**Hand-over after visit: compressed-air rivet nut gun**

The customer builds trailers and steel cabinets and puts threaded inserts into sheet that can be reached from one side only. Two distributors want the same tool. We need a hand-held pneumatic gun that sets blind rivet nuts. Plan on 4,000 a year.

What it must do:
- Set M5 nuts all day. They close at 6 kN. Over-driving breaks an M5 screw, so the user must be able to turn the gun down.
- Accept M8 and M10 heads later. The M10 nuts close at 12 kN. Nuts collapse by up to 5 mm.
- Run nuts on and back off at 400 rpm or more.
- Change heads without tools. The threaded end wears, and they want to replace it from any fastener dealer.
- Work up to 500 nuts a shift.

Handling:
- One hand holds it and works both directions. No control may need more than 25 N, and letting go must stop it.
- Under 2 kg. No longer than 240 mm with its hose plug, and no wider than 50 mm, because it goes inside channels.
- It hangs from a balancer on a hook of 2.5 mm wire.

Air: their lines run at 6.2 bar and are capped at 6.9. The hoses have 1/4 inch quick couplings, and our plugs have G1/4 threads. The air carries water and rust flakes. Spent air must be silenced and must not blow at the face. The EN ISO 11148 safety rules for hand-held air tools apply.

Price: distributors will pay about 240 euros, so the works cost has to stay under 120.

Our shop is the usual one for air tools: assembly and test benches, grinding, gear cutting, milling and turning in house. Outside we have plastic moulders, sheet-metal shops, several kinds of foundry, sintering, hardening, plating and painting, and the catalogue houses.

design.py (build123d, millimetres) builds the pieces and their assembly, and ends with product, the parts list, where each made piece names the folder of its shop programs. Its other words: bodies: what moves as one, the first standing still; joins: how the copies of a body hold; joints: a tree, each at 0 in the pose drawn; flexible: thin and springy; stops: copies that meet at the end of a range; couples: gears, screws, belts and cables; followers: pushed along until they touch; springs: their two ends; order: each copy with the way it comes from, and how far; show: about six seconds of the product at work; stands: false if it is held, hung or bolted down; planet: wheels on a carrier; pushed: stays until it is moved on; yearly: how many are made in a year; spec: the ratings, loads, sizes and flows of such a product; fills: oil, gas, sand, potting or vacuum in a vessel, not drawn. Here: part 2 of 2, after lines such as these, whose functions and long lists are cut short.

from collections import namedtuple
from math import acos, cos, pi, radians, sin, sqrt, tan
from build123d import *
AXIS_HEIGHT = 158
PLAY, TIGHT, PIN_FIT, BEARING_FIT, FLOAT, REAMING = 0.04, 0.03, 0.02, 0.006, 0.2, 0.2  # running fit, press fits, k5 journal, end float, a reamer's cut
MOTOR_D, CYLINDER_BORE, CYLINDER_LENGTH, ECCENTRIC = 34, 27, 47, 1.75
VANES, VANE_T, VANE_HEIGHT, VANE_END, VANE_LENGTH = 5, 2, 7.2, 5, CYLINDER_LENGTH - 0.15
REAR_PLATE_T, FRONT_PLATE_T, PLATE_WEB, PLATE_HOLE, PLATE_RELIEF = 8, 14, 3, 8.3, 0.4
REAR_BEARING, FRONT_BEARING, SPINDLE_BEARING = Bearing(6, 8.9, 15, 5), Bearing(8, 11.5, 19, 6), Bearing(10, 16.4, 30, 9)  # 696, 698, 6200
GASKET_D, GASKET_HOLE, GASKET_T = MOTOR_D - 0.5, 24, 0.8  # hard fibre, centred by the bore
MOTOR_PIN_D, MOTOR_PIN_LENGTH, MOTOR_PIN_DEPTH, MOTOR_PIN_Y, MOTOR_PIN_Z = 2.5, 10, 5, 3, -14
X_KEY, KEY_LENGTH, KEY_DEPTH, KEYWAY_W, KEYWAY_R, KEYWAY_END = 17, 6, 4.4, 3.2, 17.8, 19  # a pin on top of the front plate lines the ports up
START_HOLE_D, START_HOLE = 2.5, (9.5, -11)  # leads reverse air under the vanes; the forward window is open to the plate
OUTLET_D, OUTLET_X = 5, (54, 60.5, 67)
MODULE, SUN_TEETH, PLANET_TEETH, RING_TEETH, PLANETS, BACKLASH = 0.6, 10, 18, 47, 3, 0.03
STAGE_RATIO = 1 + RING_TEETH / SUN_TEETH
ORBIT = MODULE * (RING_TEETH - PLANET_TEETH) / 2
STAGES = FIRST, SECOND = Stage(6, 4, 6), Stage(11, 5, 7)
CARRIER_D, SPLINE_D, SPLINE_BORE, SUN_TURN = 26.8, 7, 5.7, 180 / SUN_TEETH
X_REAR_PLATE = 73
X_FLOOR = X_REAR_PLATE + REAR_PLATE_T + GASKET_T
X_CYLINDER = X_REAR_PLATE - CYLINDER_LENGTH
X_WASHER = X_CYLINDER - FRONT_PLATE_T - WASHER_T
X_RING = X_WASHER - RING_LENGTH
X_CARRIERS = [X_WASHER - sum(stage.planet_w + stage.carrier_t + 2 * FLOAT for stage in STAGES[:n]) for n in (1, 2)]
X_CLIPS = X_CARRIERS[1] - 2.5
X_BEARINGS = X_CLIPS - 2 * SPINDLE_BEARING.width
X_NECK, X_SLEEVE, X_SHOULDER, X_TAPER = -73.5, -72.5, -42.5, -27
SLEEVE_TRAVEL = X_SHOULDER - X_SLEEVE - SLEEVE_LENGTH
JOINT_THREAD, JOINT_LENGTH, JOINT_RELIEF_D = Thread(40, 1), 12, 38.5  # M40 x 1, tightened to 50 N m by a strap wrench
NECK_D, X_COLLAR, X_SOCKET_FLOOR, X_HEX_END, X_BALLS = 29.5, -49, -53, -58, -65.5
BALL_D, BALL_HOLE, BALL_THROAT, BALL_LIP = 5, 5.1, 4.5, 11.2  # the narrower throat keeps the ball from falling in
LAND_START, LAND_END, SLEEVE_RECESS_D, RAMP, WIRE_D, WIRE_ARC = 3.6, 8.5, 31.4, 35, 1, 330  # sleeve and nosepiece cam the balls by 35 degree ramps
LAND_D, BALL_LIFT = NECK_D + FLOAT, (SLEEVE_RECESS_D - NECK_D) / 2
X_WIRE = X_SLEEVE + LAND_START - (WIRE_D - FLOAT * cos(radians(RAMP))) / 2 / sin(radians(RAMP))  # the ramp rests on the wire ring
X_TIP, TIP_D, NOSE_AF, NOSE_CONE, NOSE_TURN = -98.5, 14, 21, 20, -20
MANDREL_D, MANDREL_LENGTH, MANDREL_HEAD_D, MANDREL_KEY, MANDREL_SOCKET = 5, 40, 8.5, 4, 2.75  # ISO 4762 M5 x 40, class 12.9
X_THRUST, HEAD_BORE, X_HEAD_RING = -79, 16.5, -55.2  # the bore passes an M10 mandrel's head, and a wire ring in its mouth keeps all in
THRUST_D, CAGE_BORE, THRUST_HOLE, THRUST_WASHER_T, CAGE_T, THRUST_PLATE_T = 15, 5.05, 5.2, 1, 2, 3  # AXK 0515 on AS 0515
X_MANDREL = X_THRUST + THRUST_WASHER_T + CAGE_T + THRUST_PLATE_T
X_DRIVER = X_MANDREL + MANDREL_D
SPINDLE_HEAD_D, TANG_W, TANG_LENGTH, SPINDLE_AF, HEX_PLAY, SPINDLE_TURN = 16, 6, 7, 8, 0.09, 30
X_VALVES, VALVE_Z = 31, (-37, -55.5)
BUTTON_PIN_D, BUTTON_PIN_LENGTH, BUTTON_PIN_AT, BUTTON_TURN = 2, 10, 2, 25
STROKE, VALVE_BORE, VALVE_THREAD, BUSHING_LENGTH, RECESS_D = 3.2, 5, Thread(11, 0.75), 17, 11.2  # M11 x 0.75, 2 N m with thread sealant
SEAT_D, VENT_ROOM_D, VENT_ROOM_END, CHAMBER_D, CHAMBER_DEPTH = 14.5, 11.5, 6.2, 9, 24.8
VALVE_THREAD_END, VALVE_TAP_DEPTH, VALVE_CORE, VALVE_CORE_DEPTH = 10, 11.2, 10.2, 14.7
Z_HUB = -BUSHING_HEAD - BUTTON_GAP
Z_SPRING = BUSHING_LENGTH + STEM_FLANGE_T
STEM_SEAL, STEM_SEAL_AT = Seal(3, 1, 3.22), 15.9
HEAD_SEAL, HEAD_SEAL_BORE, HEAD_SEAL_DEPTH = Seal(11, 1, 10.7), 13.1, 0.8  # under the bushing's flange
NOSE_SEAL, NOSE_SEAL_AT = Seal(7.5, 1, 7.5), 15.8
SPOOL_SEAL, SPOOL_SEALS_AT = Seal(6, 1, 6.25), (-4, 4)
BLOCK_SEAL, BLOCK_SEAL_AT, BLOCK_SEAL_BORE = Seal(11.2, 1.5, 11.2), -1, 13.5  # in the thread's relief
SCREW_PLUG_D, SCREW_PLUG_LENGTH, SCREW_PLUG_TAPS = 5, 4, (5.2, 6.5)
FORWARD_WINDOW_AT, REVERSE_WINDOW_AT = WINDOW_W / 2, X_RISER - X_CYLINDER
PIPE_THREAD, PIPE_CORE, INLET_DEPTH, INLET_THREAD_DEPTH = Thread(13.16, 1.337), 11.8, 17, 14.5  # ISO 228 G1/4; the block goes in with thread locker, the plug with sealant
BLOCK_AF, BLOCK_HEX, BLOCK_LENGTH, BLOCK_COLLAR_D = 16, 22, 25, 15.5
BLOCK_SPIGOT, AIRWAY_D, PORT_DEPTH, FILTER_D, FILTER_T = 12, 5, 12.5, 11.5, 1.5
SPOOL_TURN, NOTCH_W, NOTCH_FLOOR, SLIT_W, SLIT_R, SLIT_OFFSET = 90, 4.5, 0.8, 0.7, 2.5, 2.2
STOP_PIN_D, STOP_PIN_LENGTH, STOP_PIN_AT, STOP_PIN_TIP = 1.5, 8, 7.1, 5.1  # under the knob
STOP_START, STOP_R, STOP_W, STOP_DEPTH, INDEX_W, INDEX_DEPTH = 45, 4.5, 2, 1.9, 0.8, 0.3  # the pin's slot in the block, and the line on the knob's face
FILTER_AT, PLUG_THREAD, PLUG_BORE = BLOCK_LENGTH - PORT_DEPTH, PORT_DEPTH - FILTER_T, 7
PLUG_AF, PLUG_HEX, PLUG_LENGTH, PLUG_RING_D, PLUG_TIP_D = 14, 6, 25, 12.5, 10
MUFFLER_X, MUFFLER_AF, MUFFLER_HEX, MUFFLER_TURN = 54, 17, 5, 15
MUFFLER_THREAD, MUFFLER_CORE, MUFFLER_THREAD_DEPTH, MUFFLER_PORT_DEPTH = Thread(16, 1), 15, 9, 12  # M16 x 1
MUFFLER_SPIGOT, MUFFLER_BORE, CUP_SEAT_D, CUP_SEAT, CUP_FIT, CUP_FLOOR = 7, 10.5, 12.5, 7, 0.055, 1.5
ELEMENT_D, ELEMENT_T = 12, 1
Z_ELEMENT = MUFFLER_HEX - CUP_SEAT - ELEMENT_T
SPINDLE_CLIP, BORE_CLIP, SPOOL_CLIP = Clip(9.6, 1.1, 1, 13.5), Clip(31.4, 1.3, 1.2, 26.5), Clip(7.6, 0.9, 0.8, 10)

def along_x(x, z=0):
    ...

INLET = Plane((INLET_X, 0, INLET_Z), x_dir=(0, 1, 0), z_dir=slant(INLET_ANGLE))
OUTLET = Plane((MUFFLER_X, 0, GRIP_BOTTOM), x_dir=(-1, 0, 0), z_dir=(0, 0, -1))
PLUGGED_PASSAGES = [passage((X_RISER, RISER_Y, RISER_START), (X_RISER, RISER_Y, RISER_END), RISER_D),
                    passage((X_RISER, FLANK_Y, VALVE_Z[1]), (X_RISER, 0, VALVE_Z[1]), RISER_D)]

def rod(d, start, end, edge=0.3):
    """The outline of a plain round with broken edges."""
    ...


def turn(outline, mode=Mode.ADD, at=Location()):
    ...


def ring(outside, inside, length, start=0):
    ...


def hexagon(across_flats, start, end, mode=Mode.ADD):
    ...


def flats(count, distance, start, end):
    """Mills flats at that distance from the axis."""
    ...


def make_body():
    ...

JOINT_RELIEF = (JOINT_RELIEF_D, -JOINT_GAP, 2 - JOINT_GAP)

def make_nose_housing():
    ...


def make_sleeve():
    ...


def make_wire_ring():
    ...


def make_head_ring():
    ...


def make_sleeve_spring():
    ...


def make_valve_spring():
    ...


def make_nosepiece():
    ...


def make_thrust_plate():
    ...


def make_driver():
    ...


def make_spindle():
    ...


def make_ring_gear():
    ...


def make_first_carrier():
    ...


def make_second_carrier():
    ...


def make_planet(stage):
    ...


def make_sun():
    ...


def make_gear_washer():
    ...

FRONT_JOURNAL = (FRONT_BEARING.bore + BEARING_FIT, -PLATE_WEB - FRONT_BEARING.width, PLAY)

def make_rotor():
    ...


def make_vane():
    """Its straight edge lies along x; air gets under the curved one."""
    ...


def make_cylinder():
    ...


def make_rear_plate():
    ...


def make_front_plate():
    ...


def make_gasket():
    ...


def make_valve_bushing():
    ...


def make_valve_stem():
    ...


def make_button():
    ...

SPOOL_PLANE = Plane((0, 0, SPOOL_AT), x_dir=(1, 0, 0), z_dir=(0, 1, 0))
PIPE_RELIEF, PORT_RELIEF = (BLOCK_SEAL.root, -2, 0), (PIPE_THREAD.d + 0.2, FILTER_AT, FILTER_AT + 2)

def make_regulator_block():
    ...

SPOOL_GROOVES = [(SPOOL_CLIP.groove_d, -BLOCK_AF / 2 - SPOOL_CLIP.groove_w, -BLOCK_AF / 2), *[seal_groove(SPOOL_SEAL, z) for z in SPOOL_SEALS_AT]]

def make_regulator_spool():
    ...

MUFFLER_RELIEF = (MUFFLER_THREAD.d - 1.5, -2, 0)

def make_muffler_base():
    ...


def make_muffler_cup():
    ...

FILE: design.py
# Bought parts
def make_mandrel():
    with BuildPart() as screw:
        turn([*rod(MANDREL_D, -MANDREL_LENGTH, 0, 0.6)[:2], (MANDREL_D, 0), (MANDREL_HEAD_D, 0), *rod(MANDREL_HEAD_D, 0, MANDREL_D, 0.4)[2:]])
        hexagon(MANDREL_KEY, MANDREL_D - MANDREL_SOCKET, MANDREL_D, Mode.SUBTRACT)
    return screw.part


def make_coupling_plug():
    """1/4 inch quick coupling of the Asian pattern."""
    with BuildPart() as plug:
        turn([*rod(PIPE_THREAD.d, -PLUG_THREAD, 0, 0.8)[:2], (PIPE_THREAD.d, 0), (PLUG_AF + 1, 0), (PLUG_AF + 2.4, 0.7), (PLUG_AF + 2.4, PLUG_HEX - 0.8), (PLUG_AF - 0.2, PLUG_HEX),
              (PLUG_RING_D, PLUG_HEX), (PLUG_RING_D, 10), (PLUG_TIP_D + 0.5, 11.2), (PLUG_TIP_D + 0.5, 13.3), (PLUG_RING_D, 14.3), (PLUG_RING_D, 15.5),
              (PLUG_TIP_D + 0.5, 19.5), *rod(PLUG_TIP_D, 0, PLUG_LENGTH, 0.5)[2:]])
        flats(6, PLUG_AF / 2, 0, PLUG_HEX)
        Hole(PLUG_BORE / 2)
    return plug.part


def make_passage_plug():
    with BuildPart() as screw:
        turn([*rod(SCREW_PLUG_D, -SCREW_PLUG_LENGTH, 0, 0.6)[:2], (SCREW_PLUG_D, 0)])
        hexagon(SCREW_PLUG_D / 2, -1.6, 0, Mode.SUBTRACT)
    return screw.part


def make_pin(d, length):
    with BuildPart() as pin:
        turn(rod(d, 0, length, d / 10))
    return pin.part


def make_o_ring(seal):
    return Torus((seal.bore + seal.cord) / 2, seal.cord / 2)


def make_bearing(bearing):
    return ring(bearing.inner_ring, bearing.bore, bearing.width), ring(bearing.outside, bearing.inner_ring + 0.4, bearing.width)


def make_clip(clip):
    with BuildPart() as part:
        add(ring(max(clip.groove_d, clip.free_d), min(clip.groove_d, clip.free_d), clip.thickness))
        Box(clip.groove_d, clip.groove_d / 6, 3 * clip.thickness, align=(Align.MIN, Align.CENTER, Align.CENTER), mode=Mode.SUBTRACT)
    return part.part


def make_strainer():
    """A rim with gauze across it."""
    with BuildPart() as strainer:
        add(ring(FILTER_D, FILTER_D - 3, FILTER_T))
        with BuildSketch(Plane.XY.offset(FILTER_T)):
            Circle(FILTER_D / 2)
            with GridLocations(1.5, 1.5, 3, 3):
                Rectangle(1.3, 1.3, mode=Mode.SUBTRACT)
        extrude(amount=-0.3)
    return strainer.part


def make_muffler_element():
    return ring(ELEMENT_D, 0, ELEMENT_T)


def vane_reach(angle):
    """How far from the rotor's axis the edge of a vane stands, with one corner on the cylinder's wall."""
    across = abs(ECCENTRIC * cos(radians(angle))) + VANE_T / 2
    return ECCENTRIC * sin(radians(angle)) + sqrt((CYLINDER_BORE / 2) ** 2 - across ** 2)


GUN = Pos(0, 0, AXIS_HEIGHT)
VANE_ANGLES = [90 + 360 * k / VANES for k in range(VANES)]
VALVES = [GUN * along_x(X_VALVES, z) for z in VALVE_Z]
STEMS = [valve * Rot(Z=-BUTTON_TURN) for valve in VALVES]
REGULATOR, MUFFLER = GUN * INLET.location, GUN * OUTLET.location
KNOB = REGULATOR * SPOOL_PLANE.location
STOP_PIN = KNOB * Rot(Z=STOP_START) * Pos(STOP_PIN_TIP, 0, STOP_PIN_AT) * Rot(Y=-90)


def on_axis(x, angle=0):
    return GUN * along_x(x) * Rot(Z=angle)


PLANET_ANGLES = range(0, 360, 360 // PLANETS)
FIRST_PINS, SECOND_PINS = [[on_axis(x, a) * Pos(X=ORBIT) * Rot(Z=-a * RING_TEETH / PLANET_TEETH) for a in PLANET_ANGLES] for x in X_CARRIERS]
BALLS = [on_axis(X_BALLS, NOSE_TURN + angle) * Pos(X=(NECK_D - BALL_D) / 2) for angle in (90, 270)]

if __name__ == "__main__":
    rear_inner, rear_outer = make_bearing(REAR_BEARING)
    front_inner, front_outer = make_bearing(FRONT_BEARING)
    spindle_inner, spindle_outer = make_bearing(SPINDLE_BEARING)
    spindle_bearings = [on_axis(X_BEARINGS + k * SPINDLE_BEARING.width) for k in range(2)]
    narrow_planet, planet, vane = make_planet(FIRST), make_planet(SECOND), make_vane()
    assembly = Compound(children=[
        GUN * make_body(),  # Body-1
        on_axis(0, NOSE_TURN) * make_nose_housing(),  # Nose housing-1
        on_axis(X_SLEEVE) * make_sleeve(),  # Sleeve-1
        on_axis(X_SLEEVE + LAND_END) * make_sleeve_spring(),  # Sleeve spring-1
        on_axis(X_WIRE) * make_wire_ring(),  # Wire ring-1
        *[place * Sphere(BALL_D / 2) for place in BALLS],  # Locking ball
        on_axis(X_TIP, NOSE_TURN) * make_nosepiece(),  # Nosepiece-1
        on_axis(X_THRUST) * ring(THRUST_D, CAGE_BORE, THRUST_WASHER_T),  # Thrust washer-1
        on_axis(X_THRUST + THRUST_WASHER_T) * ring(THRUST_D, CAGE_BORE, CAGE_T),  # Thrust cage-1
        on_axis(X_MANDREL - THRUST_PLATE_T) * make_thrust_plate(),  # Thrust plate-1
        on_axis(X_MANDREL, SPINDLE_TURN) * make_mandrel(),  # Mandrel-1
        on_axis(X_DRIVER, SPINDLE_TURN) * make_driver(),  # Driver-1
        on_axis(X_HEAD_RING) * make_head_ring(),  # Head ring-1
        on_axis(X_BEARINGS, SPINDLE_TURN) * make_spindle(),  # Spindle-1
        *[place * spindle_inner for place in spindle_bearings],  # Spindle bearing inner
        *[place * spindle_outer for place in spindle_bearings],  # Spindle bearing outer
        on_axis(X_CLIPS) * make_clip(SPINDLE_CLIP),  # Spindle circlip-1
        on_axis(X_CLIPS) * make_clip(BORE_CLIP),  # Bore circlip-1
        on_axis(X_RING) * make_ring_gear(),  # Ring gear-1
        on_axis(X_CARRIERS[0], SUN_TURN) * make_first_carrier(),  # First carrier-1
        on_axis(X_CARRIERS[1], SPINDLE_TURN) * make_second_carrier(),  # Second carrier-1
        on_axis(X_CARRIERS[0] - SECOND.planet_w, SUN_TURN) * make_sun(),  # Sun gear-1
        *[place * make_pin(FIRST.pin_d, FIRST.carrier_t + FIRST.planet_w) for place in FIRST_PINS],  # Short planet pin
        *[place * make_pin(SECOND.pin_d, SECOND.carrier_t + SECOND.planet_w) for place in SECOND_PINS],  # Planet pin
        *[place * Pos(Z=FIRST.carrier_t + FLOAT) * narrow_planet for place in FIRST_PINS],  # Narrow planet gear
        *[place * Pos(Z=SECOND.carrier_t + FLOAT) * planet for place in SECOND_PINS],  # Planet gear
        on_axis(X_WASHER) * make_gear_washer(),  # Gear washer-1
        on_axis(X_CYLINDER, VANE_ANGLES[0]) * make_rotor(),  # Rotor-1
        *[on_axis(X_CYLINDER + CYLINDER_LENGTH / 2, a - 90) * Pos(Y=vane_reach(a)) * Rot(Y=90) * vane for a in VANE_ANGLES],  # Vane
        on_axis(X_CYLINDER) * make_cylinder(),  # Cylinder-1
        on_axis(X_CYLINDER) * Rot(Y=180) * make_front_plate(),  # Front plate-1
        on_axis(X_REAR_PLATE) * make_rear_plate(),  # Rear plate-1
        on_axis(X_CYLINDER + FRONT_JOURNAL[1]) * front_inner,  # Front bearing inner-1
        on_axis(X_CYLINDER + FRONT_JOURNAL[1]) * front_outer,  # Front bearing outer-1
        on_axis(X_REAR_PLATE + PLATE_WEB) * rear_inner,  # Rear bearing inner-1
        on_axis(X_REAR_PLATE + PLATE_WEB) * rear_outer,  # Rear bearing outer-1
        on_axis(X_CYLINDER + MOTOR_PIN_DEPTH - MOTOR_PIN_LENGTH) * Pos(MOTOR_PIN_Y, MOTOR_PIN_Z) * make_pin(MOTOR_PIN_D, MOTOR_PIN_LENGTH),  # Front roll pin-1
        GUN * Pos(X_KEY, 0, MOTOR_D / 2 - KEY_DEPTH) * make_pin(MOTOR_PIN_D, KEY_LENGTH),  # Key pin-1
        on_axis(X_FLOOR - GASKET_T) * make_gasket(),  # Gasket-1
        *[GUN * Plane(start, z_dir=-way).location * make_passage_plug() for start, way, *_ in PLUGGED_PASSAGES],  # Passage plug
        *[valve * Rot(Z=-15) * make_valve_bushing() for valve in VALVES],  # Valve bushing
        *[valve * Pos(Z=HEAD_SEAL_DEPTH / 2) * make_o_ring(HEAD_SEAL) for valve in VALVES],  # Bushing head O-ring
        *[valve * Pos(Z=NOSE_SEAL_AT) * make_o_ring(NOSE_SEAL) for valve in VALVES],  # Bushing nose O-ring
        *[valve * Pos(Z=Z_SPRING) * make_valve_spring() for valve in VALVES],  # Valve spring
        *[stem * make_valve_stem() for stem in STEMS],  # Valve stem
        *[stem * Pos(Z=STEM_SEAL_AT) * make_o_ring(STEM_SEAL) for stem in STEMS],  # Stem O-ring
        *[stem * Pos(Z=Z_HUB) * Rot(Y=180) * make_button() for stem in STEMS],  # Button
        *[stem * Pos(0, BUTTON_PIN_LENGTH / 2, Z_HUB - BUTTON_PIN_AT) * Rot(X=90) * make_pin(BUTTON_PIN_D, BUTTON_PIN_LENGTH) for stem in STEMS],  # Button pin
        REGULATOR * make_regulator_block(),  # Regulator block-1
        REGULATOR * Pos(Z=BLOCK_SEAL_AT) * make_o_ring(BLOCK_SEAL),  # Block O-ring-1
        KNOB * make_regulator_spool(),  # Regulator spool-1
        STOP_PIN * make_pin(STOP_PIN_D, STOP_PIN_LENGTH),  # Stop pin-1
        *[KNOB * Pos(Z=z) * make_o_ring(SPOOL_SEAL) for z in SPOOL_SEALS_AT],  # Spool O-ring
        KNOB * Pos(Z=SPOOL_GROOVES[0][1]) * make_clip(SPOOL_CLIP),  # Spool circlip-1
        REGULATOR * Pos(Z=FILTER_AT) * make_strainer(),  # Inlet strainer-1
        REGULATOR * Pos(Z=BLOCK_LENGTH) * Rot(Z=-10) * make_coupling_plug(),  # Coupling plug-1
        MUFFLER * Rot(Z=-MUFFLER_TURN) * make_muffler_base(),  # Muffler base-1
        MUFFLER * Pos(Z=MUFFLER_HEX) * make_muffler_cup(),  # Muffler cup-1
        MUFFLER * Pos(Z=Z_ELEMENT) * make_muffler_element(),  # Muffler element-1
    ])


def made(name, material, finish, **more):
    return {name: {"folder": name.lower().replace(" ", "_"), "material": material, "finish": finish, **more}}


def thread(size, male, start, end, at=Location()):
    return {"male": male, "d": size.d, "pitch": size.pitch, "from": (at * Pos(Z=start)).position, "to": (at * Pos(Z=end)).position}


def copies(name, *numbers):
    return [f"{name}-{n}" for n in numbers]


def joint(name, kind, on, place, axis=(1, 0, 0), **more):
    return {"name": name, "type": kind, "on": on, "moves": name, "at": place.position, "axis": axis, **more}


def put(names, way=None, travel=60, **more):
    return {"put": [names] if isinstance(names, str) else names, **({"from": way, "travel": travel} if way else {}), **more}


def valve_steps(n):
    return [
        {"group": f"stem {n}", "steps": [put(f"Valve stem-{n}"), put(f"Stem O-ring-{n}", FRONT)]},
        {"group": f"valve {n}", "steps": [
            put(f"Valve bushing-{n}"), put(f"Bushing head O-ring-{n}", BACK), put(f"Bushing nose O-ring-{n}", BACK), put(f"@stem {n}", BACK), put(f"Valve spring-{n}", BACK)]},
        put(f"@valve {n}", FRONT)]


FRONT, BACK, BELOW = (-1, 0, 0), (1, 0, 0), (0, 0, -1)
ALLOY, CASE, FREE_CUTTING, BLACK = "alloy steel 42CrMo4", "case-hardening steel 16MnCr5", "free-cutting steel 11SMnPb30", "blackened steel"
BUTTONS = list(enumerate(("forward", "reverse"), 1))
SHORT_PINS, LONG_PINS, NARROW_GEARS, WIDE_GEARS = [copies(name, 1, 2, 3) for name in ("Short planet pin", "Planet pin", "Narrow planet gear", "Planet gear")]
PLANET_GEARS = list(enumerate(NARROW_GEARS + WIDE_GEARS, 1))
AIR_IN, AIR_OUT = (REGULATOR * Pos(Z=BLOCK_LENGTH + PLUG_LENGTH - 2)).position, (MUFFLER * Pos(Z=MUFFLER_HEX + 10)).position
MOTOR_IN = [(X_CYLINDER + z, side * START_HOLE[0], AXIS_HEIGHT + START_HOLE[1]) for side, z in ((-1, FORWARD_WINDOW_AT), (1, REVERSE_WINDOW_AT))]
MOTOR_OUT = (OUTLET_X[0], 0, AXIS_HEIGHT + MOTOR_D / 2 - 0.5)

product = {
    "name": "Pneumatic rivet nut gun",
    "yearly": 4000,
    "stands": False,
    "pieces": {
        **made("Body", "aluminium A356", "#303032 paint", threads=[  # sand cast, as the grip is too thick to die cast
            thread(JOINT_THREAD, False, 0, JOINT_LENGTH, along_x(0)), thread(PIPE_THREAD, False, 0, -INLET_THREAD_DEPTH, INLET.location),
            thread(MUFFLER_THREAD, False, 0, -MUFFLER_THREAD_DEPTH, OUTLET.location),
            *[thread(VALVE_THREAD, False, VENT_ROOM_END, VALVE_TAP_DEPTH, along_x(X_VALVES, z)) for z in VALVE_Z]]),
        **made("Nose housing", "steel C45", BLACK, threads=[thread(JOINT_THREAD, True, JOINT_RELIEF[2], JOINT_LENGTH)]),
        **made("Sleeve", ALLOY, BLACK),
        **made("Sleeve spring", "spring steel", "steel"),
        **made("Wire ring", "spring steel", "steel", flexible=True),
        **made("Nosepiece", ALLOY, BLACK),
        **made("Thrust plate", "bearing steel 100Cr6", "steel"),
        **made("Driver", "tool steel S7", "steel"),
        **made("Head ring", "spring steel", "steel", flexible=True),
        **made("Spindle", ALLOY, "steel"),
        **made("Ring gear", ALLOY, "steel"),
        **made("First carrier", ALLOY, "steel"),
        **made("Second carrier", ALLOY, "steel"),
        **made("Sun gear", CASE, "steel"),
        **made("Narrow planet gear", CASE, "steel"),
        **made("Planet gear", CASE, "steel"),
        **made("Gear washer", "spring steel", "steel"),
        **made("Rotor", CASE, "steel"),
        **made("Vane", "phenolic laminate", "brown plastic"),
        **made("Cylinder", "cast iron", "cast iron"),
        **made("Front plate", "cast iron", "cast iron"),
        **made("Rear plate", "cast iron", "cast iron"),
        **made("Gasket", "pressboard", "brown plastic"),
        **made("Valve bushing", "brass C360", "brass", threads=[thread(VALVE_THREAD, True, VENT_ROOM_END, VALVE_THREAD_END)]),
        **made("Valve stem", "stainless steel 303", "stainless steel"),
        **made("Valve spring", "stainless steel 304", "stainless steel"),
        **made("Button", FREE_CUTTING, BLACK),
        **made("Regulator block", FREE_CUTTING, BLACK, threads=[
            thread(PIPE_THREAD, True, -BLOCK_SPIGOT, PIPE_RELIEF[1]), thread(PIPE_THREAD, False, BLOCK_LENGTH, PORT_RELIEF[2])]),
        **made("Regulator spool", "aluminium 6061-T6", "#0aa5d2 anodised"),
        **made("Muffler base", FREE_CUTTING, BLACK, threads=[thread(MUFFLER_THREAD, True, -MUFFLER_SPIGOT, MUFFLER_RELIEF[1])]),
        **made("Muffler cup", "aluminium 6061-T6", "aluminium"),
        "Mandrel": {"bought": f"ISO4762 M{MANDREL_D}x{MANDREL_LENGTH} 12.9", "material": ALLOY, "finish": BLACK},
        "Coupling plug": {"bought": "hardened 1/4 inch quick coupling plug, G1/4 male, with thread sealant", "material": "steel", "finish": BLACK,
                          "threads": [thread(PIPE_THREAD, True, -PLUG_THREAD, 0)]},
        "Thrust washer": {"bought": "thrust washer AS 0515", "material": "steel"},
        "Thrust cage": {"bought": "axial needle roller cage AXK 0515", "material": "steel"},
        "Locking ball": {"bought": f"BALL {BALL_D}"},
        **{f"{name} bearing {part}": {"bought": f"BEARING {size}"} for name, size in (("Spindle", 6200), ("Front", 698), ("Rear", 696)) for part in ("inner", "outer")},
        **{f"{name} circlip": {"bought": f"circlip {size}", "material": "spring steel", "finish": BLACK, "flexible": True}
           for name, size in (("Spindle", "DIN 471 10x1"), ("Bore", "DIN 472 30x1.2"), ("Spool", "DIN 471 8x0.8"))},
        **{f"{name} O-ring": {"bought": f"ORING {seal.bore}x{seal.cord}", "material": "rubber NBR"}
           for name, seal in (("Bushing head", HEAD_SEAL), ("Bushing nose", NOSE_SEAL), ("Stem", STEM_SEAL), ("Spool", SPOOL_SEAL), ("Block", BLOCK_SEAL))},
        **{name: {"bought": f"spring pin ISO 8752 {d}x{length}", "material": "spring steel", "finish": BLACK} for name, d, length in (
            ("Front roll pin", MOTOR_PIN_D, MOTOR_PIN_LENGTH), ("Key pin", MOTOR_PIN_D, KEY_LENGTH), ("Button pin", BUTTON_PIN_D, BUTTON_PIN_LENGTH), ("Stop pin", STOP_PIN_D, STOP_PIN_LENGTH))},
        **{name: {"bought": f"hardened dowel pin ISO 8734 {stage.pin_d}x{stage.carrier_t + stage.planet_w}", "material": "bearing steel 100Cr6"}
           for name, stage in (("Short planet pin", FIRST), ("Planet pin", SECOND))},
        "Passage plug": {"bought": f"ISO4026 M{SCREW_PLUG_D}x{SCREW_PLUG_LENGTH}", "finish": BLACK},
        "Inlet strainer": {"bought": f"rimmed gauze strainer {FILTER_D} x {FILTER_T}", "material": "stainless steel 304"},
        "Muffler element": {"bought": f"porous wire mesh filter disc {ELEMENT_D} x {ELEMENT_T}", "material": "stainless steel 304"},
    },
    "bodies": {
        "frame": ["Body-1"],
        "rotor": ["Rotor-1", "Front bearing inner-1", "Rear bearing inner-1"],
        **{f"vane {n}": [f"Vane-{n}"] for n in range(1, VANES + 1)},
        "carrier": ["First carrier-1", "Sun gear-1", *SHORT_PINS],
        "spindle": ["Spindle-1", "Second carrier-1", *LONG_PINS, *copies("Spindle bearing inner", 1, 2), "Spindle circlip-1"],
        **{f"planet {n}": [gear] for n, gear in PLANET_GEARS},
        **{name: [f"Button-{n}", f"Valve stem-{n}", f"Button pin-{n}", f"Stem O-ring-{n}"] for n, name in BUTTONS},
        "regulator": ["Regulator spool-1", "Stop pin-1", "Spool circlip-1", *copies("Spool O-ring", 1, 2)],
        "sleeve": ["Sleeve-1"],
        **{f"ball {n}": [f"Locking ball-{n}"] for n in (1, 2)},
        "nosepiece": ["Nosepiece-1", "Thrust washer-1", "Thrust cage-1", "Head ring-1"],  # the cage turns at half speed
        "mandrel": ["Driver-1", "Mandrel-1", "Thrust plate-1"],
    },
    "joins": [[*pair, "press"] for pair in (
        ("Ring gear-1", "Nose housing-1"), ("Sun gear-1", "First carrier-1"), ("Muffler cup-1", "Muffler base-1"),
        *[(pin, "First carrier-1") for pin in SHORT_PINS], *[(pin, "Second carrier-1") for pin in LONG_PINS],
        ("Front roll pin-1", "Cylinder-1"), ("Key pin-1", "Front plate-1"), ("Stop pin-1", "Regulator spool-1"),
        *[(f"{end} bearing inner-1", "Rotor-1") for end in ("Front", "Rear")],
        *[(f"Spindle bearing inner-{n}", "Spindle-1") for n in (1, 2)],
        *[(f"Button pin-{n}", f"{piece}-{n}") for n in (1, 2) for piece in ("Button", "Valve stem")])],
    "joints": [
        joint("rotor", "hinge", "frame", on_axis(X_CYLINDER)),
        joint("carrier", "hinge", "frame", on_axis(X_CARRIERS[0])),  # it has no bearing and is centred by the planets
        joint("spindle", "hinge", "frame", on_axis(X_BEARINGS)),
        *[joint(f"planet {n}", "hinge", "carrier" if n <= PLANETS else "spindle", pin) for n, pin in enumerate(FIRST_PINS + SECOND_PINS, 1)],
        *[joint(f"vane {n}", "slide", "rotor", on_axis(X_CYLINDER + CYLINDER_LENGTH / 2), on_axis(0, a).x_axis.direction, holds_by="load",
                range=[vane_reach(270) - vane_reach(a), vane_reach(90) - vane_reach(a)]) for n, a in enumerate(VANE_ANGLES, 1)],
        *[joint(name, "slide", "frame", VALVES[n - 1], range=[0, STROKE]) for n, name in BUTTONS],
        joint("regulator", "hinge", "frame", KNOB, KNOB.z_axis.direction, range=[0, SPOOL_TURN], holds_by=["Spool O-ring-1", "Regulator block-1"]),
        joint("sleeve", "slide", "frame", on_axis(X_SLEEVE), range=[0, SLEEVE_TRAVEL]),
        *[joint(f"ball {n}", "slide", "frame", ball, ball.x_axis.direction, range=[0, BALL_LIFT], after={"sleeve": SLEEVE_TRAVEL}) for n, ball in enumerate(BALLS, 1)],
        joint("nosepiece", "slide", "frame", on_axis(X_BALLS), FRONT, range=[0, 60], comes_out=True, after={"sleeve": SLEEVE_TRAVEL, "ball 1": BALL_LIFT, "ball 2": BALL_LIFT}),
        joint("mandrel", "hinge", "nosepiece", on_axis(X_DRIVER)),
    ],
    "stops": [
        *[{"joint": "regulator", "at": at, "between": ["Stop pin-1", "Regulator block-1"]} for at in (0, SPOOL_TURN)],
        *[{"joint": name, "at": at, "between": [f"{piece}-{n}", f"Valve bushing-{n}"]} for n, name in BUTTONS for at, piece in ((0, "Valve stem"), (STROKE, "Button"))],
        {"joint": "sleeve", "at": 0, "between": ["Sleeve-1", "Wire ring-1"]},
        {"joint": "sleeve", "at": SLEEVE_TRAVEL, "between": ["Sleeve-1", "Nose housing-1"]},
    ],
    "couples": [
        {"follows": "carrier", "drive": "rotor", "ratio": 1 / STAGE_RATIO, "planet": True, "between": [NARROW_GEARS[0], "Rotor-1"]},
        {"follows": "spindle", "drive": "carrier", "ratio": 1 / STAGE_RATIO, "planet": True, "between": [WIDE_GEARS[0], "Sun gear-1"]},
        *[{"follows": f"planet {n}", "drive": "carrier" if n <= PLANETS else "spindle", "ratio": -RING_TEETH / PLANET_TEETH, "planet": True,
           "between": [gear, "Ring gear-1"]} for n, gear in PLANET_GEARS],
    ],
    "followers": [
        *[{"joint": f"vane {n}", "between": [f"Vane-{n}", "Cylinder-1"], "toward": 1} for n in range(1, VANES + 1)],  # pushed by air and centrifugal force
        {"joint": "mandrel", "between": ["Driver-1", "Spindle-1"], "pushed": True},  # the tang turns the fork
    ],
    "fills": [{"in": "Nose housing-1", "of": "lithium EP grease with MoS2", "litres": 0.003}],  # gears and pins; the thrust set and locking balls get a smear
    "springs": [
        {"copy": "Sleeve spring-1", "from": ["sleeve", on_axis(X_SLEEVE + LAND_END).position], "to": ["frame", on_axis(X_COLLAR).position]},
        *[{"copy": f"Valve spring-{n}", "from": [name, (VALVES[n - 1] * Pos(Z=Z_SPRING)).position], "to": ["frame", (VALVES[n - 1] * Pos(Z=CHAMBER_DEPTH)).position]} for n, name in BUTTONS],
    ],
    "order": [
        put("Body-1"), put("Passage plug-1", BELOW), put("Passage plug-2", (0, 1, 0)), *valve_steps(1), *valve_steps(2),
        *[step for n in (1, 2) for step in (put(f"Button-{n}", FRONT), put(f"Button pin-{n}", -STEMS[0].y_axis.direction))], put("Gasket-1", FRONT, 100),
        *[{"group": f"{end} end", "steps": [put(f"{end} plate-1"), put([f"{end} bearing inner-1", f"{end} bearing outer-1"], way)]} for end, way in (("Rear", BACK), ("Front", FRONT))],
        {"group": "cylinder", "steps": [put("Cylinder-1"), put("Front roll pin-1", FRONT)]},
        {"group": "motor", "steps": [
            put("Rotor-1"), put("@Rear end", BACK), put("@cylinder", FRONT, 90), put(copies("Vane", 1, 2, 3, 4, 5), FRONT, 80), put("@Front end", FRONT), put("Key pin-1", (0, 0, 1))]},
        put("@motor", FRONT, 100),
        {"group": "first stage", "steps": [put("First carrier-1"), put(SHORT_PINS, BACK), put("Sun gear-1", FRONT)]},
        {"group": "second stage", "steps": [put("Second carrier-1"), put(LONG_PINS, BACK)]},
        {"group": "gearbox", "steps": [
            put("Nose housing-1"), *[put([f"Spindle bearing inner-{n}", f"Spindle bearing outer-{n}"], BACK) for n in (1, 2)], put("Bore circlip-1", BACK),
            put("Spindle-1", FRONT, 80), put("Spindle circlip-1", BACK), put("Ring gear-1", BACK),
            put("@second stage", BACK), put(WIDE_GEARS, BACK), put("@first stage", BACK), put(NARROW_GEARS, BACK), put("Gear washer-1", BACK),
            *[put(f"Locking ball-{n}", ball.x_axis.direction) for n, ball in enumerate(BALLS, 1)],
            put("Sleeve spring-1", FRONT), put("Sleeve-1", FRONT), put("Wire ring-1", in_place="opened")]},
        put("@gearbox", FRONT),
        {"group": "spool", "steps": [put("Regulator spool-1"), put(copies("Spool O-ring", 1, 2), -KNOB.z_axis.direction), put("Stop pin-1", -STOP_PIN.z_axis.direction)]},
        {"group": "block", "steps": [put("Regulator block-1"), put("Block O-ring-1", -INLET.z_dir)]},
        put("@block", INLET.z_dir), put("@spool", KNOB.z_axis.direction), put("Spool circlip-1", -KNOB.z_axis.direction, 4),
        put("Inlet strainer-1", INLET.z_dir), put("Coupling plug-1", INLET.z_dir),
        {"group": "muffler", "steps": [put("Muffler base-1"), put("Muffler element-1", BELOW), put("Muffler cup-1", BELOW)]},
        put("@muffler", BELOW),
        {"group": "head", "steps": [
            put("Nosepiece-1"), *[put(f"{piece}-1", BACK, 70) for piece in ("Thrust washer", "Thrust cage", "Thrust plate", "Mandrel", "Driver")], put("Head ring-1", in_place="opened")]},
        put("@head", FRONT, 70, aside={"Sleeve-1": [SLEEVE_TRAVEL, 0, 0], **{f"Locking ball-{n}": ball.x_axis.direction * BALL_LIFT for n, ball in enumerate(BALLS, 1)}}),
    ],
    "show": [
        {"move": {"regulator": SPOOL_TURN}, "seconds": 0.3}, {"move": {"regulator": 10}, "seconds": 0.3},
        {"move": {"forward": STROKE}, "seconds": 0.3}, {"move": {"rotor": -3 * 360 * STAGE_RATIO ** 2}, "seconds": 1.4, "steady": True},
        {"move": {"forward": 0, "reverse": STROKE}, "seconds": 0.4}, {"move": {"rotor": 0}, "seconds": 1.2, "steady": True}, {"move": {"reverse": 0}, "seconds": 0.3},
        {"move": {"sleeve": SLEEVE_TRAVEL}, "seconds": 0.3}, {"move": {"ball 1": BALL_LIFT, "ball 2": BALL_LIFT}, "seconds": 0.1},
        {"move": {"nosepiece": 45}, "seconds": 0.7}, {"move": {"nosepiece": 0}, "seconds": 0.7},
        {"move": {"ball 1": 0, "ball 2": 0}, "seconds": 0.1}, {"move": {"sleeve": 0}, "seconds": 0.3},
    ],
    "spec": {
        "size": [211, 45, 188], "grams": 1700,
        "mates": [["Body-1", "G1/4 port", REGULATOR.position, INLET.z_dir],
                  ["Regulator block-1", "G1/4 port", (REGULATOR * Pos(Z=BLOCK_LENGTH)).position, INLET.z_dir],
                  ["Coupling plug-1", "1/4 inch quick coupling plug"], ["Mandrel-1", "M5"]],
        "loads": [{"joint": "spindle", "newton_metres": 23}, {"in": "Body-1", "bar": 6.9}],
        "work": [{"drive": "rotor", "by": "motor", "out": "spindle", "newtons": 23000, "rated": 900}],
        "flows": [
            *[{"of": "air", "bar": 6.9, "in": AIR_IN, "out": MOTOR_IN[n - 1], "open": {name: STROKE, "regulator": SPOOL_TURN}, "shut": {name: 0, "regulator": SPOOL_TURN}, "bore": 3} for n, name in BUTTONS],
            *[{"of": "air", "bar": 0.5, "in": port, "out": AIR_OUT, "bore": 3} for port in (MOTOR_OUT, *MOTOR_IN)]],
    },
}
